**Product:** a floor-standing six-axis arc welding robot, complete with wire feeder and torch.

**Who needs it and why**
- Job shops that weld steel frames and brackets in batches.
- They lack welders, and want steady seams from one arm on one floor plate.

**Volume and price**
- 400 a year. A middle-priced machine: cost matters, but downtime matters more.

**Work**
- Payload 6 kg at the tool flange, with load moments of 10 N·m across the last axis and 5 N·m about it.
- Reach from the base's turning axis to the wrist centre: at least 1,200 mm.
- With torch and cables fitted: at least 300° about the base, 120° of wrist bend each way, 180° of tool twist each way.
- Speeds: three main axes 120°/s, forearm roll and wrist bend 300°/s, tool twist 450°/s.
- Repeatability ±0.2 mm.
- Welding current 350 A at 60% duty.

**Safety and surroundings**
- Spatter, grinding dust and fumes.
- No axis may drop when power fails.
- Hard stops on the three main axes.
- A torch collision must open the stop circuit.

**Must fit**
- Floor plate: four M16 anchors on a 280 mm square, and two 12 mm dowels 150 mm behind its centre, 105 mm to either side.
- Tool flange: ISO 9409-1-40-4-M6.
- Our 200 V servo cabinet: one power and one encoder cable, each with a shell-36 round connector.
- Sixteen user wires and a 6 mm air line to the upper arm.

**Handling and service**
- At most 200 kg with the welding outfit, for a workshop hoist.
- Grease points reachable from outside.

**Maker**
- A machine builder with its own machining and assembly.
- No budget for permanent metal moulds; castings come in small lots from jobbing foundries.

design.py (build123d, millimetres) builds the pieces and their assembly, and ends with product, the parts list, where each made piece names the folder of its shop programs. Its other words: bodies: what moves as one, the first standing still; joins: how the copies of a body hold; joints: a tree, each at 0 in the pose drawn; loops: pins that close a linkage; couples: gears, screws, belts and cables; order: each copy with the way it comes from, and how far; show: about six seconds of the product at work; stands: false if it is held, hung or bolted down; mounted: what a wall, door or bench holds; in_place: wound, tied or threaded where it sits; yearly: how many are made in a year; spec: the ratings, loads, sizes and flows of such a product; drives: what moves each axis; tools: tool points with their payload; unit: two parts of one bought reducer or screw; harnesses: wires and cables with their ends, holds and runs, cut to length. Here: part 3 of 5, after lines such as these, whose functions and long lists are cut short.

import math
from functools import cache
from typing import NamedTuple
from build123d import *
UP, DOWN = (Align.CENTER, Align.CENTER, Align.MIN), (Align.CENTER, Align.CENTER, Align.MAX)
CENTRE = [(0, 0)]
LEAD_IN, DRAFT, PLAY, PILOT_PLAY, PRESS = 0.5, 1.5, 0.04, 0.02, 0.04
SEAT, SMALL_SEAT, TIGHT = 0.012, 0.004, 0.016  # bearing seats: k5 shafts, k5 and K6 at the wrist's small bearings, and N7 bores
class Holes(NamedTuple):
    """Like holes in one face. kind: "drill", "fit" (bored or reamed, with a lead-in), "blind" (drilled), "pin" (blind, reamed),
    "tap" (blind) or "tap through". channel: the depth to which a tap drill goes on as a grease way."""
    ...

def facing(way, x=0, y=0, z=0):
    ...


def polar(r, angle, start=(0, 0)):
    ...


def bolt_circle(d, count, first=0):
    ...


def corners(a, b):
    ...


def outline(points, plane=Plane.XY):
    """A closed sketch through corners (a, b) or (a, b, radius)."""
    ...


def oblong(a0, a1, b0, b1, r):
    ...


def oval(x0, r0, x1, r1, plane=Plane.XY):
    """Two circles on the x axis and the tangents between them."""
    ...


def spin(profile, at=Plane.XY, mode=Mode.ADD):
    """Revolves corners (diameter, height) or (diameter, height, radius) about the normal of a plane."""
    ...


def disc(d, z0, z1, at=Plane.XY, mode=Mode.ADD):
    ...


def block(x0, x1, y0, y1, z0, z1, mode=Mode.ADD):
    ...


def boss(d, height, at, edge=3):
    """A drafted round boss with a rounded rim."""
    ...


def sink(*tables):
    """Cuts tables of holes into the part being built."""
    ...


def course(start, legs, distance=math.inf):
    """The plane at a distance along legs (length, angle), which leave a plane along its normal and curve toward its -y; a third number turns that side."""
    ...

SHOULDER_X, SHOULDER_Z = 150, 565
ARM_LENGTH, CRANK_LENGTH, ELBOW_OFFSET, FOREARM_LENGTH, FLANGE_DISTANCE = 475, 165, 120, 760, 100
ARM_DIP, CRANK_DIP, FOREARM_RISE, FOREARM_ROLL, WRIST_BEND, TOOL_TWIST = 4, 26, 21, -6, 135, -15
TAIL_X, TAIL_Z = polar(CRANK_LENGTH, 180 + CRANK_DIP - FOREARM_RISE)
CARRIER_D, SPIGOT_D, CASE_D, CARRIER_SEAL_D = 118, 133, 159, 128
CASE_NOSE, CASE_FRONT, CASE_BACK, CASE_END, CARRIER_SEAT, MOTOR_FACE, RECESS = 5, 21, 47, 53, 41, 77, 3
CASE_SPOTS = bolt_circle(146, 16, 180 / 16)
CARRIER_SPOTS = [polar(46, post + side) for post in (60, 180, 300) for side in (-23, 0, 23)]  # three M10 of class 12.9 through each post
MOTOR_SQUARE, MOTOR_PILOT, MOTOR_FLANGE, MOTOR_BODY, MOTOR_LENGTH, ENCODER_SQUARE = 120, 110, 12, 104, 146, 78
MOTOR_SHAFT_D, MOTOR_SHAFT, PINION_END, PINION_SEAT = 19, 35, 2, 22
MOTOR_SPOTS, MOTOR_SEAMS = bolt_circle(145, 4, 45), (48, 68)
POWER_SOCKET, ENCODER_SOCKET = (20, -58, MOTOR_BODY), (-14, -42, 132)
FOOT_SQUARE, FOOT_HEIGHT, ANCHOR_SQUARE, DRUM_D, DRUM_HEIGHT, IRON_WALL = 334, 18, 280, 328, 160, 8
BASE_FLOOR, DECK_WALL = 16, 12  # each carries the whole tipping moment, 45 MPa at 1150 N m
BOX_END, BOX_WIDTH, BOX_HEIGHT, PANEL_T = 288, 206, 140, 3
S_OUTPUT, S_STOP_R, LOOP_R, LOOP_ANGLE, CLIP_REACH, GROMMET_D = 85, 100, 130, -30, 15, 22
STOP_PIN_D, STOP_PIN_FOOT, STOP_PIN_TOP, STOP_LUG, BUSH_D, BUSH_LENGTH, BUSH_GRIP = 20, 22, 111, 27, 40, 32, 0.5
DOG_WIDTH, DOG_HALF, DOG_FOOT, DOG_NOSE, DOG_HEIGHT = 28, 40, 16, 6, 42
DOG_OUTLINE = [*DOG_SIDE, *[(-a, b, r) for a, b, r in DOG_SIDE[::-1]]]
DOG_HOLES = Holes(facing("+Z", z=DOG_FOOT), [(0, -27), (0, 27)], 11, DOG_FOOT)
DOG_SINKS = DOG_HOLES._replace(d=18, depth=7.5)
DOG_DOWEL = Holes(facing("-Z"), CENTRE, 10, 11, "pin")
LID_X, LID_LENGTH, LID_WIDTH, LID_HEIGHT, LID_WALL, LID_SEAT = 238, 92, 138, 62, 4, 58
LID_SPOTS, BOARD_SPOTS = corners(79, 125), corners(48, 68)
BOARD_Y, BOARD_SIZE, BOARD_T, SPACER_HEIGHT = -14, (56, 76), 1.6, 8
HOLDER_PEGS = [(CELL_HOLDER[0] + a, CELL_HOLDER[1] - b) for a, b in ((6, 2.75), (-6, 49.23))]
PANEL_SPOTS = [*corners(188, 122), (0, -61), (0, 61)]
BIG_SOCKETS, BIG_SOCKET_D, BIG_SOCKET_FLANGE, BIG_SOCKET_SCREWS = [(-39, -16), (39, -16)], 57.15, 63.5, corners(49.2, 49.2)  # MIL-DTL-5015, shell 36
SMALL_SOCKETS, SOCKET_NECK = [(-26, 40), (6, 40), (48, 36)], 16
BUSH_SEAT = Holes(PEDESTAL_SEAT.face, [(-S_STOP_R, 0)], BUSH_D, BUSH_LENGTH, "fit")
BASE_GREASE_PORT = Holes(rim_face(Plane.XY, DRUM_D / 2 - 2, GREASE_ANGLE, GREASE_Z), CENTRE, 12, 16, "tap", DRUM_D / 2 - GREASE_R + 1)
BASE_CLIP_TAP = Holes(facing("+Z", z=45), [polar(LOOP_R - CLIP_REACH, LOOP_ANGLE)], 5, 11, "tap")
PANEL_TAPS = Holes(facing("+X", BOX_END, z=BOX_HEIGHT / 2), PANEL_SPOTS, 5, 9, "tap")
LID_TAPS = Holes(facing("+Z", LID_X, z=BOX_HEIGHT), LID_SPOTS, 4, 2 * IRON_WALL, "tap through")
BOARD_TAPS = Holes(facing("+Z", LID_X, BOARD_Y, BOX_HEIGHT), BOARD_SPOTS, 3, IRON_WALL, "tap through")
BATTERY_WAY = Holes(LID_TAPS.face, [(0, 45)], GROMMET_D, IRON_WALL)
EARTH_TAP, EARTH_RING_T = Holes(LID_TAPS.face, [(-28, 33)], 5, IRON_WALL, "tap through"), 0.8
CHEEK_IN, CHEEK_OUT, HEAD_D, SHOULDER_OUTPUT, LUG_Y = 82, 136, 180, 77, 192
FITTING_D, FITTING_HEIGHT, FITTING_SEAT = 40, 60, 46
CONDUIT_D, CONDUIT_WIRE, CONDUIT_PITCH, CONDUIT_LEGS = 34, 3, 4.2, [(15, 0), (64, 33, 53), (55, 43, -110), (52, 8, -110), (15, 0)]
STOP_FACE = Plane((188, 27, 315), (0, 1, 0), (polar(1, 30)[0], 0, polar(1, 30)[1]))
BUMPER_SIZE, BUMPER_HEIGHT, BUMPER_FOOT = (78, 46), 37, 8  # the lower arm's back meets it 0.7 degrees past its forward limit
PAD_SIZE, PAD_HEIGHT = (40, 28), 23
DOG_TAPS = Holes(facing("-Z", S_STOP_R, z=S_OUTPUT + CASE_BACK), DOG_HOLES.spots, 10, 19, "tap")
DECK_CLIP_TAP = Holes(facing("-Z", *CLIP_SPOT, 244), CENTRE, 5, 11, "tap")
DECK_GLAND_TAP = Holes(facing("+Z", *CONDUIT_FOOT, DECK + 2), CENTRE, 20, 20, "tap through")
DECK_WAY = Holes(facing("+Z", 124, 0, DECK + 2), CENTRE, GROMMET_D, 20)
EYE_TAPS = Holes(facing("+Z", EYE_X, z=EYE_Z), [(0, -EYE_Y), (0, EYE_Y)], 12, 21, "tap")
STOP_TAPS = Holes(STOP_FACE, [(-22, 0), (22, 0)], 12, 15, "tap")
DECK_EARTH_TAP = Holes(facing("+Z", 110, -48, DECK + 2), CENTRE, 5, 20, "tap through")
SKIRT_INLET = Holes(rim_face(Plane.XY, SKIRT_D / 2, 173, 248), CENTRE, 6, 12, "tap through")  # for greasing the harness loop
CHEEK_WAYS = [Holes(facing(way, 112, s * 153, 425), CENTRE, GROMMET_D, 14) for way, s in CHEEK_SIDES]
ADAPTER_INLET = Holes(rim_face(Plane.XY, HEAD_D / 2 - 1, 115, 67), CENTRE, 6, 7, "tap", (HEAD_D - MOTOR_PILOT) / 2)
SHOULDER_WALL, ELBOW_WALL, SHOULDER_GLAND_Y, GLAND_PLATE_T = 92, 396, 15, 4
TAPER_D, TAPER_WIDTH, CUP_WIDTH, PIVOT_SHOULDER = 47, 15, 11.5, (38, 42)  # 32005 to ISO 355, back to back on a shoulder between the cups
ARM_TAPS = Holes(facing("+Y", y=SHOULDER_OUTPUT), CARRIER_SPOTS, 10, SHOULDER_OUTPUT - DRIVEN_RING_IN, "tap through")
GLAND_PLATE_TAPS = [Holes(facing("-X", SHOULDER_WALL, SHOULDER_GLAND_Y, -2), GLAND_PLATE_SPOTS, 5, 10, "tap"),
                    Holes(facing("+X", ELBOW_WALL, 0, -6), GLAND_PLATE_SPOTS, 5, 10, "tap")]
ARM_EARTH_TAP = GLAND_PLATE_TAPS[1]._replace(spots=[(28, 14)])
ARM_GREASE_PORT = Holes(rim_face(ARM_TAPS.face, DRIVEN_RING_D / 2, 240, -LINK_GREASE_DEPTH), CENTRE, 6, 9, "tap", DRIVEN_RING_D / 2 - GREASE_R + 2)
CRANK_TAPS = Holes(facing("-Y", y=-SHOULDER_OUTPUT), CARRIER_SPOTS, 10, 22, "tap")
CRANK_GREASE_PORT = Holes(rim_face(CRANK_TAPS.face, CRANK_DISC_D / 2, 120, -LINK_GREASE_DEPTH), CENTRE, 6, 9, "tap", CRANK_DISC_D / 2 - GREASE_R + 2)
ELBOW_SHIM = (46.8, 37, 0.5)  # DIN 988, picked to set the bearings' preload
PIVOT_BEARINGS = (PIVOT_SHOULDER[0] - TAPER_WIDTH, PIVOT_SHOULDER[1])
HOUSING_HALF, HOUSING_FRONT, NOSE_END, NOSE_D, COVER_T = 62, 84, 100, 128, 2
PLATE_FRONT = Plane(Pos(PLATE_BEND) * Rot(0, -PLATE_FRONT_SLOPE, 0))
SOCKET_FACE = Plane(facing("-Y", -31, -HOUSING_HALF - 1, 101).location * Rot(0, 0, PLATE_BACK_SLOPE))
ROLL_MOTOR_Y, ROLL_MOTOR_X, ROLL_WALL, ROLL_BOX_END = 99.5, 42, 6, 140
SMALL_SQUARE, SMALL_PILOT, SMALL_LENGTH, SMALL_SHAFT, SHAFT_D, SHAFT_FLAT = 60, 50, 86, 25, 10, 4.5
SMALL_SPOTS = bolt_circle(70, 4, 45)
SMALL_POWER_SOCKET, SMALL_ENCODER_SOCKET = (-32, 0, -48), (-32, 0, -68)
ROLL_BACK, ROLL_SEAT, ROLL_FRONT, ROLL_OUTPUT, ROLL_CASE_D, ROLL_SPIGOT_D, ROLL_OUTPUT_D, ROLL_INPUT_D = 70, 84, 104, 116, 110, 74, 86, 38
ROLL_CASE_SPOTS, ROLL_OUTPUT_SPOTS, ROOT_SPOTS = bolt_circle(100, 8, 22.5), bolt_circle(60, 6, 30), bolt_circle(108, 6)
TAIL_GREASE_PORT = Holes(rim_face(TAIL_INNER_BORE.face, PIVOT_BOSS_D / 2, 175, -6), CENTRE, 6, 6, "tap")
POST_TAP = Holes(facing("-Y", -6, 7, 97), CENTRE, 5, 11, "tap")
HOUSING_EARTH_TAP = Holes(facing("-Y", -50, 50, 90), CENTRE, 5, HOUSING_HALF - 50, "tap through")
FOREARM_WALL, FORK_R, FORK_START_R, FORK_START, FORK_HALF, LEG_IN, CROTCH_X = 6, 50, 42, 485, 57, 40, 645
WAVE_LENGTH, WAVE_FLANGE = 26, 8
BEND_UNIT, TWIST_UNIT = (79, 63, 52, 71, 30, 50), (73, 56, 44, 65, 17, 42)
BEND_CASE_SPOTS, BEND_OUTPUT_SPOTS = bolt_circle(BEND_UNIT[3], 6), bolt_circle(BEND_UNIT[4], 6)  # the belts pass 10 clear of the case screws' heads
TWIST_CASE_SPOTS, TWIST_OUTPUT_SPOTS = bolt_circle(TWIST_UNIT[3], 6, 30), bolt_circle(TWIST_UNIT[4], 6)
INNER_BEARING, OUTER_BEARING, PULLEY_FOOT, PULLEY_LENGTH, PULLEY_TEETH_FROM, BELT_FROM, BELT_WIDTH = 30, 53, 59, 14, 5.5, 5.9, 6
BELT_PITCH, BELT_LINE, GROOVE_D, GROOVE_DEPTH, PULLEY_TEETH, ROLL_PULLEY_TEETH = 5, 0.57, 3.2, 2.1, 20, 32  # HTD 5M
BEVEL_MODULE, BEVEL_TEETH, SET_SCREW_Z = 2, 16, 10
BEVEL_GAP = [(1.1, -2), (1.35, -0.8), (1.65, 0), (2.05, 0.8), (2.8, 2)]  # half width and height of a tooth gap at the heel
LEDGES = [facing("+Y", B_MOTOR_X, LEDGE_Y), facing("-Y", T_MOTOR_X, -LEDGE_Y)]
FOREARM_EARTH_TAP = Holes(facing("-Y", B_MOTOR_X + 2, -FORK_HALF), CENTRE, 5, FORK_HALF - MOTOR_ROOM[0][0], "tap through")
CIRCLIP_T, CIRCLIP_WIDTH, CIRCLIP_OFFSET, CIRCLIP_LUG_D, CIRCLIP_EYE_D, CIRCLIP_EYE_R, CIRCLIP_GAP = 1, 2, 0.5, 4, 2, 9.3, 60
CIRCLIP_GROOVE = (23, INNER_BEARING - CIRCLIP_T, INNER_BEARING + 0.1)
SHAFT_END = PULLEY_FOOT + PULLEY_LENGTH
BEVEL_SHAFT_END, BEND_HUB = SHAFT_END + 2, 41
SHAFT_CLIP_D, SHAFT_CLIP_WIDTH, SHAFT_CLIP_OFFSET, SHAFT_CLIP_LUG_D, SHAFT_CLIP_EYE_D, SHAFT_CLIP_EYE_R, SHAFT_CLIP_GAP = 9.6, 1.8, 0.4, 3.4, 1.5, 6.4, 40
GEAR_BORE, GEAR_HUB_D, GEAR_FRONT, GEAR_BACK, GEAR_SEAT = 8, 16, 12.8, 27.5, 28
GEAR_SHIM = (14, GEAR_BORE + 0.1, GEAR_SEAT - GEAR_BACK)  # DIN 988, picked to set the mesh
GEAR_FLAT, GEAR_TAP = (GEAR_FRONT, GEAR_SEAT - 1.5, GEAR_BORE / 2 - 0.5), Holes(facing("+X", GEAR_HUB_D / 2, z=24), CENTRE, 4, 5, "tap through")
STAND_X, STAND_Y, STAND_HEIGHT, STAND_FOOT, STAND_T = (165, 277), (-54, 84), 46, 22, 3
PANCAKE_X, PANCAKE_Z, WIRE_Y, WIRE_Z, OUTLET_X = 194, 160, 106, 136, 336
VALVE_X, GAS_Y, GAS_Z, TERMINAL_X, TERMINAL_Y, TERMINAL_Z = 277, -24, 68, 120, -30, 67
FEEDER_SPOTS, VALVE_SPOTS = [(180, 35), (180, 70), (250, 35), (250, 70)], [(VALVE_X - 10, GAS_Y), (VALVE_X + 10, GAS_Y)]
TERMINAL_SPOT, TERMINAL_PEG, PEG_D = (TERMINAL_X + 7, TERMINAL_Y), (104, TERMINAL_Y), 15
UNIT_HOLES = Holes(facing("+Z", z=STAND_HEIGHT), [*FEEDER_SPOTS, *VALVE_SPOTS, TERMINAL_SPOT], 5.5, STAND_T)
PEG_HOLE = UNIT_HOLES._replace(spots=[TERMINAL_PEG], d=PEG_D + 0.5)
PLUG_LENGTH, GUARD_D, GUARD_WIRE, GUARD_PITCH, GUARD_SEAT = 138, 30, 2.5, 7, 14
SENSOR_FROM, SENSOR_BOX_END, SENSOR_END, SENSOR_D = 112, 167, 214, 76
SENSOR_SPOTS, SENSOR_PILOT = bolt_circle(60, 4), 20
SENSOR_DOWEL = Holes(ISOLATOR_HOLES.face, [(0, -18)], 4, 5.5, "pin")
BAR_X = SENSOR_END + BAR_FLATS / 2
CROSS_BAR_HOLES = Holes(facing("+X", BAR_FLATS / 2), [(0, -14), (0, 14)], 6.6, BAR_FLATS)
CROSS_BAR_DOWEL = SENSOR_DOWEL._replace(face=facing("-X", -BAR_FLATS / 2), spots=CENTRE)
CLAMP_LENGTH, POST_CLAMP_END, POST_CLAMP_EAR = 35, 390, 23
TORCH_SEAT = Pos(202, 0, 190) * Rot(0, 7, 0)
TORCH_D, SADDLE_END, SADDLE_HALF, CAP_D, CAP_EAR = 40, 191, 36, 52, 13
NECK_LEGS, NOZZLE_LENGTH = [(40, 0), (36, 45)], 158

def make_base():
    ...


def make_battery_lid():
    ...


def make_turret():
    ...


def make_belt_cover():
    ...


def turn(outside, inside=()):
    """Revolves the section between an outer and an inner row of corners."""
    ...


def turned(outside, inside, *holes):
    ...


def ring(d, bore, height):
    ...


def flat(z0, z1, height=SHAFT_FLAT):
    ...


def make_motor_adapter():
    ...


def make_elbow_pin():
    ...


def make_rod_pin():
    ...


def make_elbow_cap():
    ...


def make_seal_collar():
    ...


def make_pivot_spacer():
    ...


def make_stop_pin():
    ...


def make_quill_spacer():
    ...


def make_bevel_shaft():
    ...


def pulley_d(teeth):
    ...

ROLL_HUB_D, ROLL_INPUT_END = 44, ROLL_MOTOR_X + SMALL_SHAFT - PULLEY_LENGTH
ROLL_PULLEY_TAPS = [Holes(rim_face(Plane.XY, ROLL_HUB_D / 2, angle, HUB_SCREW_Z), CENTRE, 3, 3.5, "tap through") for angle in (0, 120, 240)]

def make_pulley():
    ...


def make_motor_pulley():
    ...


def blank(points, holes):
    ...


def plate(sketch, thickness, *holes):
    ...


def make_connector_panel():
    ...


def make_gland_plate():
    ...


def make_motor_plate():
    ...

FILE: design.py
def make_stop_dog():
    with BuildPart() as part:
        extrude(outline(DOG_OUTLINE, facing("+X")), DOG_WIDTH / 2, both=True)
        sink(DOG_HOLES, DOG_SINKS, DOG_DOWEL)
    return part.part


def make_battery_board():
    return plate(blank(corners(*BOARD_SIZE), [(3.2, BOARD_SPOTS), (2.64, HOLDER_PEGS)]), BOARD_T)


# ---------------------------------------------------------------- bought drive parts

def make_reducer_case():
    with BuildPart() as part:
        turn([(SPIGOT_D - 1, CASE_NOSE), (SPIGOT_D - PLAY, CASE_NOSE + 1), (SPIGOT_D - PLAY, CASE_FRONT), (CASE_D, CASE_FRONT), (CASE_D, CASE_BACK),
              (SPIGOT_D - PLAY, CASE_BACK), (SPIGOT_D - PLAY, CASE_END)],
             [(CARRIER_SEAL_D, CASE_NOSE), (CARRIER_SEAL_D, CASE_NOSE + 6), (CARRIER_D + 0.1, CASE_NOSE + 6), (CARRIER_D + 0.1, 18), (126.1, 18), (126.1, 44),
              (CARRIER_D + 0.1, 44), (CARRIER_D + 0.1, CASE_END)])
        sink(Holes(facing("+Z", z=CASE_BACK), CASE_SPOTS, 6.6, CASE_BACK - CASE_FRONT))
    return part.part


def make_reducer_carrier():
    """The output, with the three spur gears of the first stage in its face."""
    with BuildPart() as part:
        turn([(CARRIER_D - 1, 0), (CARRIER_D - PLAY, 0.5), (CARRIER_D - PLAY, 18.05), (126, 18.05), (126, 43.95), (CARRIER_D - PLAY, 43.95), (CARRIER_D - PLAY, CASE_END)],
             [(24, 0), (24, 34), (36, 34), (36, CASE_END)])
        gears = bolt_circle(56.4, 3)
        sink(Holes(facing("-Z"), gears, 42, 12), Holes(facing("+Z", z=CASE_END), CARRIER_SPOTS, 11, CASE_END),
             Holes(facing("+Z", z=CASE_END), CARRIER_SPOTS, 17, CASE_END - CARRIER_SEAT))
        for x, y in gears:
            spin([(0, 1), (12, 1), (12, 3), (38, 3), (38, 10), (16, 10), (16, 12), (0, 12)], facing("+Z", x, y))
    return part.part


def make_input_gear():
    shaft_end = MOTOR_FACE - MOTOR_SHAFT
    with BuildPart() as part:
        turn([(18, PINION_END), (18, 36), (32, 36), (32, MOTOR_FACE - 6)],
             [(10, PINION_END), (10, PINION_SEAT), (5.5, PINION_SEAT), (5.5, shaft_end), (MOTOR_SHAFT_D, shaft_end), (MOTOR_SHAFT_D, MOTOR_FACE - 6)])
        block(0, 12.3, -3, 3, shaft_end, MOTOR_FACE, Mode.SUBTRACT)
    return part.part


def notched(square, notch, plane):
    with BuildSketch(plane) as sketch:
        Rectangle(square, square)
        with Locations(*corners(square, square)):
            RectangleRounded(2 * notch, 2 * notch, notch / 2, mode=Mode.SUBTRACT)
    return sketch.sketch


def make_main_motor():
    with BuildPart() as part:
        extrude(outline([(*p, 6) for p in corners(MOTOR_SQUARE, MOTOR_SQUARE)]), MOTOR_FLANGE)
        extrude(notched(MOTOR_SQUARE - 1, 19, Plane.XY), MOTOR_BODY)
        chamfer(part.faces().sort_by(Axis.Z)[-1].edges(), 1.5)
        extrude(notched(ENCODER_SQUARE, 13, Plane.XY), MOTOR_LENGTH)
        chamfer(part.faces().sort_by(Axis.Z)[-1].edges(), 1.5)
        for x, y in corners(66, 66):
            disc(7, 0, 4, facing("+Z", x, y, MOTOR_BODY))
        for height in MOTOR_SEAMS:
            with BuildSketch(Plane.XY.offset(height)):
                Rectangle(MOTOR_SQUARE, MOTOR_SQUARE)
                add(notched(MOTOR_SQUARE - 2, 19, Plane.XY), mode=Mode.SUBTRACT)
            extrude(amount=0.6, mode=Mode.SUBTRACT)
        extrude(outline(oblong(-23, 10, -42, -19, 1), facing("-X", 0.5 - MOTOR_SQUARE / 2)), 0.4)  # rating plates
        extrude(outline(oblong(-10, 10, -16, 2, 1), Plane.XY.offset(MOTOR_LENGTH)), 0.4)
        disc(MOTOR_PILOT - PILOT_PLAY, -4, 0)
        spin([(111.6, 0), (116.8, 0), (116.8, 1.6), (111.6, 1.6)], mode=Mode.SUBTRACT)
        block(POWER_SOCKET[0] - 13, POWER_SOCKET[0] + 13, POWER_SOCKET[1] - 12, -50, MOTOR_BODY - 26, MOTOR_BODY)
        disc(17, -12, 0, facing("-Y", *ENCODER_SOCKET))
        spin([(0, -4), (25.1, -4), (25.1, 14), (61, 14), (61, 70), (25.1, 70), (25.1, 82), (81, 82), (81, 88), (20.1, 88), (20.1, 122), (47, 122), (47, 126), (0, 126)],
             mode=Mode.SUBTRACT)
        sink(Holes(facing("+Z", z=MOTOR_FLANGE), MOTOR_SPOTS, 9, MOTOR_FLANGE))
    return part.part


ROTOR_TAP = Holes(facing("-Z", z=-MOTOR_SHAFT), CENTRE, 5, 14, "tap")


def make_main_rotor():
    """Keyed shaft, magnets, brake disc and encoder disc."""
    with BuildPart() as part:
        turn([(MOTOR_SHAFT_D, -MOTOR_SHAFT), (MOTOR_SHAFT_D, -5), (25, -5), (25, 14.1), (60, 14.1), (60, 69.9), (25, 69.9), (25, 83), (80, 83), (80, 87),
              (20, 87), (20, 123), (46, 123), (46, 125)])
        block(6, 12, -3, 3, 2 - MOTOR_SHAFT, -8)
        sink(ROTOR_TAP)
    return part.part


SMALL_MOTOR_TAPS = Holes(Plane.XY, SMALL_SPOTS, 4, 8, "tap through")


def make_wrist_motor():
    with BuildPart() as part:
        extrude(outline([(*p, 4) for p in corners(SMALL_SQUARE, SMALL_SQUARE)]), -SMALL_MOTOR_TAPS.depth)
        extrude(notched(SMALL_SQUARE - 1, 9, Plane.XY), -SMALL_LENGTH)
        chamfer(part.faces().sort_by(Axis.Z)[0].edges(), 1)
        disc(SMALL_PILOT, 0, 2.5)
        block(SMALL_POWER_SOCKET[0], 0, -9, 9, SMALL_ENCODER_SOCKET[2] - 7, SMALL_POWER_SOCKET[2] + 7)
        spin([(0, 3), (SHAFT_D + 0.1, 3), (SHAFT_D + 0.1, -10), (31, -10), (31, -40), (SHAFT_D + 0.1, -40), (SHAFT_D + 0.1, -50), (39, -50), (39, -55),
              (8.1, -55), (8.1, -72), (31, -72), (31, -76), (0, -76)], mode=Mode.SUBTRACT)
        sink(SMALL_MOTOR_TAPS)
    return part.part


def make_wrist_rotor():
    with BuildPart() as part:
        turn([(30, -75), (30, -73), (8, -73), (8, -54), (38, -54), (38, -51), (SHAFT_D, -51), (SHAFT_D, -39.9), (30, -39.9), (30, -10.1), (SHAFT_D, -10.1),
              (SHAFT_D, SMALL_SHAFT)])
        flat(SMALL_SHAFT - PULLEY_LENGTH, SMALL_SHAFT)
    return part.part


ROLL_OUTPUT_TAPS = Holes(facing("+Z", z=ROLL_OUTPUT), ROLL_OUTPUT_SPOTS, 5, 12, "tap")


def make_roll_case():
    return turned([(ROLL_SPIGOT_D - PLAY, ROLL_BACK), (ROLL_SPIGOT_D - PLAY, ROLL_SEAT), (ROLL_CASE_D, ROLL_SEAT), (ROLL_CASE_D, ROLL_FRONT)],
                  [(ROLL_INPUT_D + 0.1, ROLL_BACK), (ROLL_INPUT_D + 0.1, 78), (64, 78), (64, 90), (ROLL_OUTPUT_D + 0.1, 90), (ROLL_OUTPUT_D + 0.1, 94), (92.1, 97),
                   (ROLL_OUTPUT_D + 0.1, 100), (ROLL_OUTPUT_D + 0.1, ROLL_FRONT)], Holes(facing("+Z", z=ROLL_FRONT), ROLL_CASE_SPOTS, 4.5, ROLL_FRONT - ROLL_SEAT))


def make_roll_output():
    d = ROLL_OUTPUT_D - PLAY
    return turned([(63.6, 79), (63.6, 90.5), (d, 90.5), (d, 94), (d + 6, 97), (d, 100), (d, ROLL_OUTPUT)],
                  [(61, 79), (61, 99), (ROLL_INPUT_D + 0.1, 99), (ROLL_INPUT_D + 0.1, ROLL_OUTPUT)], ROLL_OUTPUT_TAPS)


def make_roll_wave_generator():
    holes = [Holes(Plane(Pos(0, 0, ROLL_INPUT_END) * tap.face.location), CENTRE, tap.d, 6) for tap in ROLL_PULLEY_TAPS]
    return turned([(ROLL_INPUT_D, ROLL_INPUT_END), (ROLL_INPUT_D, 78.1), (60.6, 78.1), (60.6, 88), (ROLL_INPUT_D, 88), (ROLL_INPUT_D, 114)], [(29, ROLL_INPUT_END), (29, 114)], *holes)


def wave_case(unit, spots):
    flange, spigot, output, _, _, cup = unit
    step = WAVE_LENGTH - WAVE_FLANGE
    return turned([(spigot - PLAY, 3), (spigot - PLAY, step), (flange, step), (flange, WAVE_LENGTH)],
                  [(output + 0.1, 3), (output + 0.1, 4), (output + 6.1, 7), (output + 0.1, 10), (output + 0.1, 11), (cup, 11), (cup, WAVE_LENGTH)],
                  Holes(facing("+Z", z=WAVE_LENGTH), spots, 4.5, WAVE_FLANGE))


def wave_taps(spots):
    return Holes(facing("-Z"), spots, 4, 7, "tap through")


def wave_output(unit, spots, bore, cup_end):
    """The output flange in its crossed-roller bearing, with the flexible cup."""
    d, cup = unit[2] - PLAY, unit[5]
    return turned([(d, 0), (d, 4), (d + 6, 7), (d, 10), (cup - 0.4, 10), (cup - 0.4, cup_end)], [*bore, (cup - 2.4, 7), (cup - 2.4, cup_end)], wave_taps(spots))


def wave_generator(unit, z0, z1, z2):
    with BuildPart() as part:
        turn([(13, z0), (13, z1), (unit[5] - 2.8, z1), (unit[5] - 2.8, z2)], [(SHAFT_D, z0), (SHAFT_D, z2)])
        block(SHAFT_FLAT, SHAFT_D / 2 + 0.5, -3, 3, z1, z2 - 1)
    return part.part


def make_bend_case():
    return wave_case(BEND_UNIT, BEND_CASE_SPOTS)


def make_bend_output():
    return wave_output(BEND_UNIT, BEND_OUTPUT_SPOTS, [(14, 0), (14, 2), (16 - SMALL_SEAT, 2), (16 - SMALL_SEAT, 7)], 21)


def make_bend_wave_generator():
    return wave_generator(BEND_UNIT, BEND_HUB, 44, 51)


def make_twist_case():
    return wave_case(TWIST_UNIT, TWIST_CASE_SPOTS)


def make_twist_output():
    return wave_output(TWIST_UNIT, TWIST_OUTPUT_SPOTS, [(6, 0), (6, 7)], 21)


def make_twist_wave_generator():
    return wave_generator(TWIST_UNIT, PULLEY_FOOT, 66, SHAFT_END)


def bevel_point(across, height, reach=1):
    """A point of the tooth gap on +X; reach scales it from the cones' apex."""
    r = BEVEL_MODULE * BEVEL_TEETH / 2
    return Vector(r + height * math.sqrt(0.5), across, r - height * math.sqrt(0.5)) * reach


def make_mitre_gear():
    """Its lapped spiral teeth are drawn straight"""
    section = [*BEVEL_GAP, *[(-w, h) for w, h in BEVEL_GAP[::-1]]]
    gap = Solid.make_loft([Wire.make_polygon([bevel_point(w, h, reach) for w, h in section]) for reach in (0.7, 1.2)], ruled=True)
    with BuildPart() as part:
        turn([(29.5, GEAR_FRONT), (34.2, 14.85), (34.2, 15.2), (26.6, 19), (GEAR_HUB_D, 21), (GEAR_HUB_D, GEAR_BACK)], [(GEAR_BORE, GEAR_FRONT), (GEAR_BORE, GEAR_BACK)])
        with PolarLocations(0, BEVEL_TEETH):
            add(gap, mode=Mode.SUBTRACT)
        sink(GEAR_TAP)
    return part.part


def belt(teeth, distance):
    """The belt's back, from a pulley at the origin to a small one on +X; its teeth are left out."""
    with BuildPart() as part:
        for grow, mode in ((1.6, Mode.ADD), (0, Mode.SUBTRACT)):
            extrude(oval(0, pulley_d(teeth) / 2 + grow, distance, pulley_d(PULLEY_TEETH) / 2 + grow), BELT_WIDTH, mode=mode)
    return part.part


# ---------------------------------------------------------------- standard parts

CAP_HEADS = {3: (5.5, 2.5), 4: (7, 3), 5: (8.5, 4), 6: (10, 5), 8: (13, 6), 10: (16, 8), 12: (18, 10)}  # ISO 4762: head and key
BUTTON_HEADS = {5: (9.5, 3), 6: (10.5, 4)}  # ISO 7380
LOCK_NUTS = {4: (7, 3.2), 6: (10, 5.2)}  # ISO 10511: flats, and height under the insert
WASHER = (12, 6.4, 1.6)  # ISO 7089 M6
LOCK_WASHER = (10, 5.3, 0.6)  # DIN 6798 A M5, pressed flat
MOTOR_WASHER = (10, 4.3, 1.5)
# bore, race, outside, width, taper of the race
BEARINGS = {"6010": (50, 62, 80, 16, 0), "32005": (25, 37, TAPER_D, TAPER_WIDTH, 3), "6808": (40, 45, 52, 7, 0),
            "6900": (10, 13.8, 22, 6, 0), "688": (8, 10.6, 16, 5, 0)}


def hexagon(flats, z0, z1, at=Plane.XY, mode=Mode.ADD):
    extrude(outline(bolt_circle(flats / math.cos(math.pi / 6), 6), at.offset(z0)), z1 - z0, mode=mode)


@cache
def cap_screw(d, length):
    head, key = CAP_HEADS[d]
    with BuildPart() as part:
        turn([(0.8 * d, -length), (d, 0.1 * d - length), (d, 0), (head, 0), (head, 0.9 * d), (head - 0.2 * d, d)])
        hexagon(key, 0.45 * d, d, mode=Mode.SUBTRACT)
    return part.part


@cache
def button_screw(d, length):
    head, key = BUTTON_HEADS[d]
    with BuildPart() as part:
        turn([(0.8 * d, -length), (d, 0.1 * d - length), (d, 0), (head, 0), (head, 0.08 * d), (0.9 * head, 0.25 * d, d / 3), (0.42 * head, 0.55 * d)])
        hexagon(key, 0.2 * d, d, mode=Mode.SUBTRACT)
    return part.part


@cache
def set_screw(d, length):
    with BuildPart() as part:
        turn([(0.8 * d, -length), (d, 0.1 * d - length), (d, 0)])
        hexagon(d / 2, -0.4 * d, 0, mode=Mode.SUBTRACT)
    return part.part


@cache
def lock_nut(d):
    flats, height = LOCK_NUTS[d]
    with BuildPart() as part:
        add(nut(d, flats, height))
        spin([(d, height), (0.94 * flats, height), (0.8 * flats, height + 1.8), (d, height + 1.8)])
    return part.part


@cache
def nut(d, flats, height):
    with BuildPart() as part:
        hexagon(flats, 0, height)
        disc(d, 0, height, mode=Mode.SUBTRACT)
    return part.part


@cache
def inner_ring(size):
    bore, race, _, width, taper = BEARINGS[size]
    return turned([(race + taper, 0), (race - taper, width)], [(bore, 0), (bore, width)])


@cache
def outer_ring(size):
    _, race, outside, width, taper = BEARINGS[size]
    front = width - CUP_WIDTH if taper else 0
    return turned([(outside, front), (outside, width)], [(race + taper * (1 - 2 * front / width) + PLAY, front), (race - taper + PLAY, width)])

@cache
def lip_seal(bore, d, width):
    return turned([(d, 0), (d, width), (d - 3, width), (d - 3, 1.5), (bore + 3, 1.5), (bore + 2.5, width - 0.5)], [(bore + 1, 0), (bore, width - 2), (bore + 0.5, width - 0.5)])


def make_circlip():
    d, ends = CIRCLIP_GROOVE[0], (-CIRCLIP_GAP / 2, CIRCLIP_GAP / 2)
    with BuildPart() as part:
        with BuildSketch():
            Circle(d / 2)
            with Locations((CIRCLIP_OFFSET, 0)):
                Circle(d / 2 - CIRCLIP_WIDTH, mode=Mode.SUBTRACT)
            Polygon((0, 0), *[polar(d, angle) for angle in ends], align=None, mode=Mode.SUBTRACT)
            with Locations(*[polar(CIRCLIP_EYE_R, angle) for angle in ends]):
                Circle(CIRCLIP_LUG_D / 2)
                Circle(CIRCLIP_EYE_D / 2, mode=Mode.SUBTRACT)
        extrude(amount=CIRCLIP_T)
    return part.part


def make_shaft_circlip():
    d, ends = SHAFT_CLIP_D, (-SHAFT_CLIP_GAP / 2, SHAFT_CLIP_GAP / 2)
    with BuildPart() as part:
        with BuildSketch():
            with Locations((-SHAFT_CLIP_OFFSET, 0)):
                Circle(d / 2 + SHAFT_CLIP_WIDTH - SHAFT_CLIP_OFFSET)
            Polygon((0, 0), *[polar(d, angle) for angle in ends], align=None, mode=Mode.SUBTRACT)
            with Locations(*[polar(SHAFT_CLIP_EYE_R, angle) for angle in ends]):
                Circle(SHAFT_CLIP_LUG_D / 2)
                Circle(SHAFT_CLIP_EYE_D / 2, mode=Mode.SUBTRACT)
            Circle(d / 2, mode=Mode.SUBTRACT)
        extrude(amount=CIRCLIP_T)
    return part.part


def make_motor_o_ring():
    with BuildPart() as part:
        Torus(57, 1)
    return part.part


@cache
def make_grease_plug():
    with BuildPart() as part:
        turn([(6, -4.5), (6, 0), (11, 0), (11, 2.5), (10, 3)])
        hexagon(4, 0.5, 3, mode=Mode.SUBTRACT)
    return part.part


def make_grease_nipple():
    with BuildPart() as part:
        turn([(6, -5), (6, 0), (5, 0), (4.8, 5.5), (6.5, 7, 1), (6.5, 8.5, 1), (4.5, 10)], [(2, -5), (2, 9), (0, 9)])
        hexagon(7, 0, 3)
        disc(2, 0, 3, mode=Mode.SUBTRACT)
    return part.part


def make_lifting_eye():
    with BuildPart() as part:
        turn([(12, -18), (12, 0), (26, 0), (24, 5), (14, 10)])
        with Locations((0, 0, 31)):
            Torus(19, 4.5, rotation=(90, 0, 0))
    return part.part


def make_buffer():
    return ring(BUSH_D + BUSH_GRIP, STOP_PIN_D - BUSH_GRIP, BUSH_LENGTH)


@cache
def make_grommet(wall, bore):
    lip = GROMMET_D + 3
    return turned([(GROMMET_D, -wall - 3), (lip, -wall), (GROMMET_D, -wall), (GROMMET_D, 0), (lip, 0), (GROMMET_D, 2)], [(bore, -wall - 3), (bore, 2)])


def make_stop_pad():
    with BuildPart() as part:
        extrude(outline([(*p, 2) for p in corners(*PAD_SIZE)]), PAD_HEIGHT)
        disc(6, -8, 0)
    return part.part


def make_arm_bumper():
    holes = Holes(facing("+Z", z=BUMPER_HEIGHT), STOP_TAPS.spots, 13.5, BUMPER_HEIGHT)
    with BuildPart() as part:
        extrude(outline([(*p, 4) for p in corners(*BUMPER_SIZE)]), BUMPER_HEIGHT)
        chamfer(part.faces().sort_by(Axis.Z)[-1].edges(), 1.5)
        sink(holes, holes._replace(d=19, depth=BUMPER_HEIGHT - BUMPER_FOOT))
    return part.part


def make_stop_bolt():
    """It backs the stop pad up, once that has given 4 mm."""
    with BuildPart() as part:
        turn([(8, -12), (8, 0), (10, 0), (10, 11)])
        hexagon(13, 11, 19)
    return part.part


@cache
def dowel(d, length):
    return turned([(0.8 * d, 0), (d, 0.1 * d), (d, length - 0.1 * d), (0.8 * d, length)], ())


def make_core_plug():
    return turned([(7.6, 0), (8 + 2 * PRESS, 0.5), (8 + 2 * PRESS, 3)], [(6.4, 0), (6.4, 2.2), (0, 2.2)])


def make_blanking_plug():
    return turned([(35, -3), (37.4, -0.5), (37.4, 0), (36, 0), (36, COVER_T), (44, COVER_T), (42, COVER_T + 3)], [(32, -3), (32, COVER_T), (0, COVER_T)])


def make_cable_hook():
    with BuildPart() as part:
        turn([(4, -10), (4, 0), (8, 0), (8, 1.5), (4, 1.5), (4, 10)])
        with BuildSketch(Plane.XY.offset(10)):
            Circle(2)
        revolve(axis=Axis((0, -9, 10), (1, 0, 0)), revolution_arc=230)
    return part.part


def make_board_spacer():
    with BuildPart() as part:
        hexagon(5.5, 0, SPACER_HEIGHT)
        disc(3, -6, 0)
        disc(3, 2, SPACER_HEIGHT, mode=Mode.SUBTRACT)
    return part.part


def cable_clip(bore):
    with BuildPart() as part:
        block(-6, CLIP_REACH, -6, 6, 0, 2)
        eye = facing("+Y", CLIP_REACH, z=bore / 2 + 2)
        disc(bore + 3.8, -6, 6, eye)
        disc(bore, -6, 6, eye, Mode.SUBTRACT)
        disc(5.5, 0, 2, mode=Mode.SUBTRACT)
    return part.part


GLAND_LENGTH, GLAND_THREAD, LOOP_BUNDLE, ARM_BUNDLE, DECK_BUNDLE, MOTOR_BUNDLE = 22, 6, 16, 13, 11, 6.5
FITTING_THREAD, CONDUIT_BUSH_LENGTH, SPRING_GRIP = 10, 10, 0.1


def make_cable_gland():
    with BuildPart() as part:
        turn([(20, -GLAND_THREAD), (20, GLAND_LENGTH - 6), (23, GLAND_LENGTH - 6), (22, GLAND_LENGTH, 3), (ARM_BUNDLE, GLAND_LENGTH)])
        hexagon(24, 0, 4)
        hexagon(24, 8, GLAND_LENGTH - 6)
        disc(ARM_BUNDLE, -GLAND_THREAD, GLAND_LENGTH, mode=Mode.SUBTRACT)
    return part.part


def make_conduit_fitting():
    """A gland that grips the harness, and a sleeve nut in which the spring conduit stands."""
    d = FITTING_D
    with BuildPart() as part:
        turn([(20, -FITTING_THREAD), (20, 0), (26, 0), (26, 8), (d - 3, 15), (d - 3, 22), (d - 6, 23), (d - 6, 25), (d, 26), (d, 40), (d - 3, 41), (d - 3, 43), (d, 44),
              (d, FITTING_HEIGHT - 6), (d + 2, FITTING_HEIGHT - 5), (d + 2, FITTING_HEIGHT - 1), (d, FITTING_HEIGHT)])
        hexagon(30, 0, 7)
        disc(ARM_BUNDLE, -FITTING_THREAD, FITTING_SEAT, mode=Mode.SUBTRACT)
        sink(Holes(facing("+Z", z=FITTING_HEIGHT), CENTRE, CONDUIT_D - SPRING_GRIP, FITTING_HEIGHT - FITTING_SEAT, "fit"))
    return part.part


def coil(legs, d, wire, pitch):
    """An open-wound guard spring."""
    turns = int((sum(leg[0] for leg in legs) - wire) / pitch)
    points = [course(Plane.XY, legs, wire / 2 + k * pitch / 12).from_local_coords(polar((d - wire) / 2, 30 * k)) for k in range(12 * turns + 1)]
    helix = Edge.make_spline(points)
    with BuildPart() as part:
        with BuildSketch(Plane(helix @ 0, z_dir=helix % 0)):
            Circle(wire / 2)
        sweep(path=Wire([helix.trim(k / turns, (k + 1) / turns) for k in range(turns)]), is_frenet=True)
    return part.part


def make_conduit_bush():
    return ring(CONDUIT_D - 2 * CONDUIT_WIRE + BUSH_GRIP, ARM_BUNDLE, CONDUIT_BUSH_LENGTH)


BIG_SOCKET_TAPS = Holes(facing("+Z", z=-PANEL_T), BIG_SOCKET_SCREWS, 4, 4, "tap through")
BIG_SOCKET_PINS, BIG_SOCKET_BACK = [(0, 0), *bolt_circle(12, 6), *bolt_circle(24, 12), *bolt_circle(36, 18)], -20
SOCKET_BACK = -14


def make_base_socket():
    with BuildPart() as part:
        turn([(46, BIG_SOCKET_BACK), (46, -PANEL_T), (BIG_SOCKET_D, -PANEL_T), (BIG_SOCKET_D, 19), (BIG_SOCKET_D - 2, 20)])
        extrude(outline([(*p, 5) for p in corners(BIG_SOCKET_FLANGE, BIG_SOCKET_FLANGE)], BIG_SOCKET_TAPS.face), -BIG_SOCKET_TAPS.depth)
        disc(50, 6, 20, mode=Mode.SUBTRACT)
        with Locations(*BIG_SOCKET_PINS):
            Cylinder(0.8, 16, align=UP)
        sink(BIG_SOCKET_TAPS)
    return part.part


def capped_socket(d, height, bore=()):
    return turned([(SOCKET_NECK, SOCKET_BACK), (SOCKET_NECK, 0), (d, 0), (d, 2), (d - 4, 2), (d - 4, 6), (d, 6), (d, height - 2), (d - 3, height), (5, height), (4, height + 2)], bore)


def make_user_socket():
    with BuildPart() as part:
        turn([(SOCKET_NECK, SOCKET_BACK), (SOCKET_NECK, 0), (38, 0), (38, 3), (32, 3), (32, 13), (30, 14)])
        sink(Holes(facing("+Z", z=14), CENTRE, 27, 2), Holes(facing("+Z", z=12), bolt_circle(10, 5) + bolt_circle(20, 11), 2, 6))
    return part.part


def make_air_port():
    with BuildPart() as part:
        hexagon(22, 0, 12)
        disc(SOCKET_NECK, SOCKET_BACK, 0)
        spin([(0, SOCKET_BACK), (4, SOCKET_BACK), (4, 1), (14, 3), (15, 12), (0, 12)], mode=Mode.SUBTRACT)
    return part.part


# ---------------------------------------------------------------- bought welding gear

def unit_taps(spots):
    return Holes(facing("-Z", z=STAND_HEIGHT), [(x, -y) for x, y in spots], 5, 9, "tap")


PLUG_PIN, OUTLET_TAP = 24, Holes(facing("+Y", OUTLET_X - 10, WIRE_Y + 13, WIRE_Z), CENTRE, 6, 6, "tap through")


def make_wire_feeder():
    """Pancake motor, gear case, roll plate with its pressure knob, wire inlet and torch outlet."""
    motor, wire = facing("-Y", PANCAKE_X, 36, PANCAKE_Z), facing("+X", y=WIRE_Y, z=WIRE_Z)
    with BuildPart() as part:
        spin([(0, -54), (110, -54, 12), (150, -22, 10), (152, -6), (170, -6, 2), (170, 4, 2), (144, 4), (138, 28, 14), (0, 30)], motor)
        for a, b in bolt_circle(157, 4, 40):
            disc(8, 0, 7, Plane(motor.location * Pos(a, b)))
        for a, b, d, height in ((16, -8, 62, 34), (16, -10, 24, 44), (17, -47, 26, 40), (22, 26, 24, 37), (-16, -12, 22, 38)):
            boss(d, height, Plane(motor.location * Pos(a, b)), 4)
        extrude(outline(oblong(168, 262, 24, 82, 5), UNIT_HOLES.face), 14)
        extrude(outline(oblong(175, 255, 46, 80, 5), UNIT_HOLES.face), 78)
        extrude(outline(oblong(140, 290, 84, 196, 14), facing("-Y", y=95)), 9)
        for x in (190, 240):
            for z in (WIRE_Z - 20, WIRE_Z + 20):
                spin([(0, 94), (38, 94), (38, 113), (14, 113), (14, 120), (0, 120)], facing("+Y", x, z=z))
        block(142, 164, 94, 118, WIRE_Z - 14, WIRE_Z + 14)
        block(264, 290, 94, 122, WIRE_Z - 18, WIRE_Z + 18)
        block(165, 256, 94, 116, 179, 192)
        spin([(0, 74), (16, 74), (22, 80), (22, 94), (16, 96), (20, 100), (20, 122), (14, 124), (14, 143), (0, 143)], wire)
        spin([(0, 289), (26, 289), (26, OUTLET_X), (0, OUTLET_X)], wire)
        spin([(0, 190), (14, 190), (14, 236), (22, 240), (36, 246), (36, 256, 3), (8, 258), (5, 278), (0, 278)], facing("+Z", 241, WIRE_Y - 2))
        disc(16, OUTLET_X - PLUG_PIN - 2, OUTLET_X, wire, Mode.SUBTRACT)
        sink(unit_taps(FEEDER_SPOTS), OUTLET_TAP)
    return part.part


VALVE_ENDS, VALVE_STEM, COIL_D, COIL_FOOT = (196, 350), facing("+Z", VALVE_X, GAS_Y, GAS_Z), 32, 20


def make_gas_valve():
    """A forged body on two feet, with a union, a hose tail and a worm clip at each end."""
    line, (inlet, outlet) = facing("+X", VALVE_X, GAS_Y, GAS_Z), (x - VALVE_X for x in VALVE_ENDS)
    with BuildPart() as part:
        spin([(0, -15), (34, -15, 9), (34, 9), (37, 9), (37, 15, 2), (20, 15), (20, COIL_FOOT), (10, COIL_FOOT), (10, COIL_FOOT + 26), (0, COIL_FOOT + 26)], VALVE_STEM)
        for x, y in VALVE_SPOTS:
            disc(11, STAND_HEIGHT, GAS_Z, facing("+Z", x, y))
        spin([(0, inlet), (15, inlet), (17, inlet + 3), (17, -56), (20, -54, 1), (20, -44, 1), (15, -43), (15, -25), (21, -24), (21, 24), (15, 25), (15, 43), (18, 44, 1),
              (18, outlet - 8, 4), (14, outlet), (0, outlet)], line)
        for x in (-38, 29):
            hexagon(19, x, x + 9, line)
        for x in (inlet + 8, outlet - 22):
            disc(20, x, x + 8, line)
            spin([(0, -7), (7, -7, 1), (7, 6), (9, 6), (9, 10, 1), (0, 10)], facing("-Y", VALVE_X + x + 4, GAS_Y, GAS_Z - 11.5))
        disc(5, inlet, outlet, line, Mode.SUBTRACT)
        sink(unit_taps(VALVE_SPOTS))
    return part.part


def make_valve_coil():
    return turned([(COIL_D - 2, 0), (COIL_D, 1), (COIL_D, 30, 4), (10, 31)], [(10, 0), (10, 26), (0, 26)])


TERMINAL_FACE, STUD_LENGTH, PALM_T = facing("-Y", TERMINAL_X, TERMINAL_Y - 7, TERMINAL_Z), 22, 4
STUD_WASHER, STUD_NUT = (20, 10.5, 2), (10, 16, 8.4)  # ISO 7089 and ISO 4032, M10
SUPPLY_BOOT = [(16, 18), (22, 21), (22, 33), (35, 35, 2), (35, 54), (37, 55), (37, 59), (29, 61), (20, 92)]
LINK_SLEEVE = [(16, 18), (23, 21), (25, 24), (25, 28), (23, 29), (23, 46), (20, 48)]


def make_power_terminal():
    """An insulating post with a cross stud; its peg keeps it from turning."""
    with BuildPart() as part:
        extrude(oval(TERMINAL_PEG[0], 10, TERMINAL_SPOT[0], 12, facing("+Z", y=TERMINAL_Y, z=STAND_HEIGHT)), 5)
        extrude(outline([(-13, STAND_HEIGHT - TERMINAL_Z), (14, STAND_HEIGHT - TERMINAL_Z), (14, 14, 12), (-13, 14, 12)], TERMINAL_FACE), -14)
        spin([(0, -20), (PEG_D, -20, 2), (PEG_D, 0), (0, 0)], Plane(PEG_HOLE.seats()[0]))
        disc(10, 0, STUD_LENGTH, TERMINAL_FACE)
        sink(unit_taps([TERMINAL_SPOT]))
    return part.part


def cable_lug(sleeve):
    """The palm lies on the xy plane; the barrel and its sleeve point along x."""
    with BuildPart() as part:
        extrude(oval(0, 12, 20, 7), PALM_T)
        spin([(0, sleeve[0][1]), *sleeve, (0, sleeve[-1][1])], facing("+X", z=PALM_T / 2))
        disc(10.5, 0, PALM_T, mode=Mode.SUBTRACT)
    return part.part


PLUG_SOCKET = Holes(facing("+X", OUTLET_X + PLUG_LENGTH, WIRE_Y, WIRE_Z), CENTRE, GUARD_D - SPRING_GRIP, GUARD_SEAT, "fit")
TORCH_SOCKET = PLUG_SOCKET._replace(face=facing("-X"))
NECK_TAP = Holes(facing("+X", SADDLE_END + 5), CENTRE, 16, 14, "tap")


def make_torch_plug():
    with BuildPart() as part:
        spin([(0, -PLUG_PIN), (16, -PLUG_PIN), (16, 0), (34, 0), (40, 5), (40, 26), (36, 28), (36, 70), (38, 72), (38, 116), (44, 120), (44, 132), (34, PLUG_LENGTH), (0, PLUG_LENGTH)],
             facing("+X", OUTLET_X, WIRE_Y, WIRE_Z))
        sink(PLUG_SOCKET)
    return part.part


def make_torch():
    seat, nose = SADDLE_END - CLAMP_LENGTH - 1, NECK_TAP.face.origin.X
    with BuildPart() as part:
        spin([(0, 0), (35, 0), (47, 9, 3), (47, 24, 3), (41, 30), (43, seat - 12), (46, seat - 10), (46, seat), (TORCH_D, seat), (TORCH_D, SADDLE_END),
              (56, SADDLE_END), (56, nose, 2), (0, nose)], facing("+X"))
        sink(NECK_TAP, TORCH_SOCKET)
    return part.part


def make_torch_neck():
    (length, _), (arc, angle) = NECK_LEGS
    neck = NECK_TAP.face.offset(length)
    with BuildPart() as part:
        spin([(0, -NECK_TAP.depth), (16, -NECK_TAP.depth), (16, 0), (26, 0), (26, 8), (18, 13), (18, length), (0, length)], NECK_TAP.face)
        with BuildSketch(neck):
            Circle(9)
        revolve(axis=Axis(neck.from_local_coords((0, -arc / math.radians(angle))), neck.x_dir), revolution_arc=angle)
        spin([(0, 0), (18, 0), (18, NOZZLE_LENGTH - 84), (22, NOZZLE_LENGTH - 82), (22, NOZZLE_LENGTH - 70), (20, NOZZLE_LENGTH - 69), (20, NOZZLE_LENGTH - 14),
              (16, NOZZLE_LENGTH), (13, NOZZLE_LENGTH), (15, NOZZLE_LENGTH - 24), (6, NOZZLE_LENGTH - 24), (5, NOZZLE_LENGTH), (0, NOZZLE_LENGTH)], course(NECK_TAP.face, NECK_LEGS))
    return part.part


SENSOR_HOLES = Holes(facing("+X", SENSOR_FROM + 8), SENSOR_SPOTS, 5.5, 8)
SENSOR_TAPS = Holes(facing("+X", SENSOR_END), CROSS_BAR_HOLES.spots, 6, 14, "tap")
SWITCH_BOX_HALF = 22
SENSOR_LEAD = (109, -SWITCH_BOX_HALF - 5, 65)


def make_collision_sensor():
    """A round case with its switch box, adjusting knob and grease boss; then the bellows and the output hub."""
    with BuildPart() as part:
        spin([(0, SENSOR_FROM), (SENSOR_D, SENSOR_FROM), (SENSOR_D, SENSOR_BOX_END, 2), (0, SENSOR_BOX_END)], facing("+X"))
        with BuildPart() as box:
            extrude(outline([(SENSOR_FROM + 1, 20), (SENSOR_FROM + 1, 42, 3), (94, 46, 4), (94, 74, 4), (148, 74, 4), (156, 50, 4), (156, 20)], Plane.XZ), SWITCH_BOX_HALF, both=True)
            sides = box.faces().sort_by(Axis.Y)
            fillet(sides[0].edges() + sides[-1].edges(), 2.5)
        spin([(0, -14), (14, -14, 3), (14, -2), (9, 0), (0, 0)], facing("+X", *SENSOR_LEAD))
        spin([(0, 148), (20, 148), (20, 171, 3), (0, 171)], facing("+X", z=47))
        spin([(0, 150), (16, 150, 4), (16, 174, 2), (0, 174)], facing("+X", 0, 21, -26))
        spin([(0, 0), (42, 0), (49, 4, 1), (40, 8, 1), (49, 12, 1), (40, 16), (49, 18), (49, SENSOR_END - SENSOR_BOX_END, 1), (0, SENSOR_END - SENSOR_BOX_END)], facing("+X", SENSOR_BOX_END))
        disc(SENSOR_PILOT - PLAY, -3, 0, facing("+X", SENSOR_FROM))
        sink(SENSOR_DOWEL._replace(face=facing("+X", SENSOR_FROM)).opposite(), CROSS_BAR_DOWEL._replace(face=SENSOR_TAPS.face))
        sink(SENSOR_HOLES, Holes(facing("+X", SENSOR_BOX_END), SENSOR_SPOTS, 10, SENSOR_BOX_END - SENSOR_FROM - SENSOR_HOLES.depth), SENSOR_TAPS)
    return part.part


# ---------------------------------------------------------------- places

TOP, ALONG, FAR, NEAR, OVER = Location(), facing("+X").location, facing("+Y").location, facing("-Y").location, Rot(180, 0, 0)
SHOULDER = Pos(SHOULDER_X, 0, SHOULDER_Z)
ARM = SHOULDER * Rot(0, 180 - ARM_DIP, 0)
CRANK = SHOULDER * Rot(0, 180 - CRANK_DIP, 0)
ROD = CRANK * Pos(CRANK_LENGTH, 0) * Rot(0, CRANK_DIP - ARM_DIP, 0)
UPPER = Pos((ARM * Pos(ARM_LENGTH, 0)).position) * Rot(0, -FOREARM_RISE, 0)
TAIL = UPPER * Pos(TAIL_X, 0, TAIL_Z)
NOSE = UPPER * Pos(0, 0, ELBOW_OFFSET)
FOREARM = NOSE * Rot(FOREARM_ROLL, 0, 0)
FORK = FOREARM * Pos(FOREARM_LENGTH, 0)
WRIST = FORK * Rot(0, WRIST_BEND, 0)
TOOL = WRIST * Rot(TOOL_TWIST, 0, 0)
CROSS_BAR, TORCH = TOOL * Pos(BAR_X, 0), TOOL * TORCH_SEAT
FEEDER = UPPER * PLATE_FRONT.location
PANEL = PANEL_TAPS.face.offset(PANEL_T).location
SOCKETS = UPPER * SOCKET_FACE.offset(COVER_T).location


def up(height):
    return Pos(0, 0, height)


def at(place, spots, height=0):
    return [place * Pos(a, b, height) for a, b in spots]


def on(place, holes, lift=0):
    return [place * seat for seat in holes.seats(lift)]


# S, L, U
DRIVES = [up(S_OUTPUT) * Rot(0, 0, 90), SHOULDER * FAR * up(SHOULDER_OUTPUT) * Rot(0, 0, 180), SHOULDER * NEAR * up(SHOULDER_OUTPUT)]
CARRIERS = [up(S_OUTPUT), ARM * ARM_TAPS.face.location, CRANK * CRANK_TAPS.face.location]
MOTORS = [drive * up(MOTOR_FACE) for drive in DRIVES]
# R, B, T
WRIST_MOTORS = [NOSE * ALONG * Pos(ROLL_MOTOR_Y, 0, ROLL_MOTOR_X), FOREARM * LEDGES[0].location, FOREARM * LEDGES[1].location * Rot(0, 0, 180)]
MOTOR_PULLEY = SMALL_SHAFT - PULLEY_LENGTH
ROLL, ROOT, BEND, TWIST, FLANGE = NOSE * ALONG, FOREARM * ALONG, FORK * FAR, WRIST * ALONG, TOOL * ALONG
QUILLS = [FORK * NEAR, TWIST]
BEVELS = [WRIST * NEAR, TWIST * Rot(0, 0, 180 / BEVEL_TEETH)]
PULLEYS = [*[motor * up(MOTOR_PULLEY) for motor in WRIST_MOTORS], BEND * up(PULLEY_FOOT), BEVELS[0] * up(PULLEY_FOOT)]
SHAFT_BEARINGS = [*[place * up(height) for place in QUILLS for height in (INNER_BEARING, OUTER_BEARING)], BEND * up(OUTER_BEARING)]
ROLL_PULLEY = ROLL * up(ROLL_MOTOR_X + MOTOR_PULLEY)
ELBOWS = [ARM * Pos(ARM_LENGTH, 0) * side for side in (FAR, NEAR)]
PIVOTS = [ROD * NEAR, TAIL * NEAR]
PIVOT_PAIRS = [pivot * place for pivot in PIVOTS for place in (up(PIVOT_BEARINGS[0]), up(PIVOT_BEARINGS[1] + TAPER_WIDTH) * OVER)]
COVERS = [FOREARM * side * up(FORK_HALF) for side in (FAR, NEAR)]
GLAND_PLATES = [ARM * taps.face.location for taps in GLAND_PLATE_TAPS]
GLANDS = [GLAND_PLATES[0] * up(GLAND_PLATE_T), GLAND_PLATES[1] * OVER]
FITTING = DECK_GLAND_TAP.face.location
CONDUIT = FITTING * up(FITTING_SEAT)
CONDUIT_BUSH = course(Plane(CONDUIT), CONDUIT_LEGS).location * up(-CONDUIT_BUSH_LENGTH - 2)
PLUG_SPRING, TORCH_SPRING = FEEDER * PLUG_SOCKET.seats(-GUARD_SEAT)[0], TORCH * TORCH_SOCKET.seats(-GUARD_SEAT)[0]
STUD = FEEDER * TERMINAL_FACE.location
SUPPLY_LUG, LINK_LUG = STUD * Rot(0, 0, 182), STUD * up(PALM_T) * Rot(0, 0, 12)
LOOP_CLIPS = [BASE_CLIP_TAP.seats()[0] * Rot(0, 0, LOOP_ANGLE), DECK_CLIP_TAP.seats()[0] * Rot(0, 0, 180 - LOOP_ANGLE)]
ELBOW_CLIP = UPPER * POST_TAP.face.location
EARTHS = [EARTH_TAP.seats()[0], ARM * ARM_EARTH_TAP.seats()[0], DECK_EARTH_TAP.seats()[0], UPPER * HOUSING_EARTH_TAP.seats()[0], FOREARM * FOREARM_EARTH_TAP.seats()[0]]
DOG, STOP_PIN = DOG_TAPS.face.location, Pos(BUSH_SEAT.spots[0])
GREASE_PORTS = [ARM * ARM_GREASE_PORT.face.location, CRANK * CRANK_GREASE_PORT.face.location]
NIPPLES = [*[drive * ADAPTER_INLET.face.location for drive in DRIVES[1:]], SKIRT_INLET.face.location, UPPER * TAIL_GREASE_PORT.face.location]
DECK_GROMMET, CHEEK_GROMMETS = DECK_WAY.seats(-4)[0], [hole.seats(-1.5)[0] for hole in CHEEK_WAYS]
ROLL_SCREWS = [ROLL_PULLEY * tap.face.location for tap in ROLL_PULLEY_TAPS]
TORCH_DOWELS = [*on(FLANGE, SENSOR_DOWEL), *on(CROSS_BAR, CROSS_BAR_DOWEL)]
BOARD = BOARD_TAPS.face.location * up(SPACER_HEIGHT)

if __name__ == "__main__":
    case, carrier, input_gear, main_motor, main_rotor = make_reducer_case(), make_reducer_carrier(), make_input_gear(), make_main_motor(), make_main_rotor()
    adapter, o_ring, eye, stop_pad, gland, gland_plate = make_motor_adapter(), make_motor_o_ring(), make_lifting_eye(), make_stop_pad(), make_cable_gland(), make_gland_plate()
    elbow_pin, elbow_cap, rod_pin, plug, socket = make_elbow_pin(), make_elbow_cap(), make_rod_pin(), make_grease_plug(), make_base_socket()
    wrist_motor, wrist_rotor, motor_plate, small_pulley = make_wrist_motor(), make_wrist_rotor(), make_motor_plate(), make_pulley()
    quill_spacer, bevel_shaft, mitre_gear, belt_cover, seal_collar = make_quill_spacer(), make_bevel_shaft(), make_mitre_gear(), make_belt_cover(), make_seal_collar()
    spacer, loop_clip, hook, motor_pulley = make_board_spacer(), cable_clip(LOOP_BUNDLE), make_cable_hook(), make_motor_pulley()
    washer, lock_washer, shim = ring(*WASHER), ring(*LOCK_WASHER), ring(*ELBOW_SHIM)
    motor_washer, gear_shim, nipple = ring(*MOTOR_WASHER), ring(*GEAR_SHIM), make_grease_nipple()
    pivot_spacer, circlip, shaft_circlip = make_pivot_spacer(), make_circlip(), make_shaft_circlip()
    assembly = Compound(children=[
        Location() * make_base(),  # Base-1
        PANEL * up(-PANEL_T) * make_connector_panel(),  # Connector panel-1
        *[p * cap_screw(5, 10) for p in at(PANEL, PANEL_SPOTS)],  # Panel screw
        *[p * socket for p in at(PANEL, BIG_SOCKETS)],  # Base socket
        *[p * cap_screw(4, 8) for place in at(PANEL, BIG_SOCKETS) for p in at(place, BIG_SOCKET_SCREWS)],  # Socket screw
        PANEL * Pos(SMALL_SOCKETS[0]) * capped_socket(20, 14, [(4, SOCKET_BACK), (4, 12), (0, 12)]),  # Air inlet-1
        PANEL * Pos(SMALL_SOCKETS[1]) * capped_socket(25, 18),  # Signal inlet-1
        PANEL * Pos(SMALL_SOCKETS[2]) * capped_socket(34, 20),  # User inlet-1
        *[p * nut(16, 24, 8) for p in at(PANEL, SMALL_SOCKETS, -PANEL_T - 8)],  # Inlet nut
        *[p * spacer for p in BOARD_TAPS.seats()],  # Board spacer
        BOARD * make_battery_board(),  # Battery board-1
        *[p * cap_screw(3, 6) for p in at(BOARD, BOARD_SPOTS, BOARD_T)],  # Board screw
        *[p * up(EARTH_RING_T) * lock_washer for p in EARTHS],  # Earth lock washer
        *[p * up(EARTH_RING_T + LOCK_WASHER[2]) * cap_screw(5, 10) for p in EARTHS],  # Earth screw
        LID_TAPS.face.location * make_battery_lid(),  # Battery lid-1
        *[p * cap_screw(4, 65) for p in LID_TAPS.seats(LID_SEAT)],  # Lid screw
        STOP_PIN * make_stop_pin(),  # Stop pin-1
        BUSH_SEAT.seats(-BUSH_LENGTH)[0] * make_buffer(),  # Buffer-1
        DOG * make_stop_dog(),  # Stop dog-1
        DOG * up(-10) * dowel(10, 20),  # Dog dowel-1
        *[p * cap_screw(10, 25) for p in on(DOG, DOG_SINKS, -DOG_SINKS.depth)],  # Dog screw
        STOP_FACE.location * make_arm_bumper(),  # Arm bumper-1
        *[p * cap_screw(12, 20) for p in STOP_TAPS.seats(BUMPER_FOOT)],  # Bumper screw
        BASE_GREASE_PORT.seats(-0.6)[0] * set_screw(12, 12),  # Base plug-1
        *[p * up(-1) * set_screw(6, 6) for p in GREASE_PORTS],  # Link plug
        BATTERY_WAY.seats()[0] * make_grommet(IRON_WALL, 16),  # Battery grommet-1
        DECK_GROMMET * make_grommet(DECK_WALL, DECK_BUNDLE),  # Turret grommet-1
        *[p * make_grommet(DECK_WALL, MOTOR_BUNDLE) for p in CHEEK_GROMMETS],  # Cheek grommet
        *[p * loop_clip for p in LOOP_CLIPS],  # Loop clip
        ELBOW_CLIP * cable_clip(ARM_BUNDLE),  # Elbow clip-1
        *[p * up(2) * cap_screw(5, 10) for p in (*LOOP_CLIPS, ELBOW_CLIP)],  # Clip screw
        Location() * make_turret(),  # Turret-1
        *[p * Rot(0, 0, -35) * eye for p in EYE_TAPS.seats()],  # Lifting eye
        *[p * case for p in DRIVES],  # Reducer case
        *[p * carrier for p in CARRIERS],  # Reducer carrier
        *[p * up(CASE_NOSE) * lip_seal(CARRIER_D, CARRIER_SEAL_D, 6) for p in DRIVES],  # Reducer seal
        *[p * input_gear for p in DRIVES],  # Input gear
        *[p * up(PINION_SEAT) * OVER * cap_screw(5, 30) for p in DRIVES],  # Gear screw
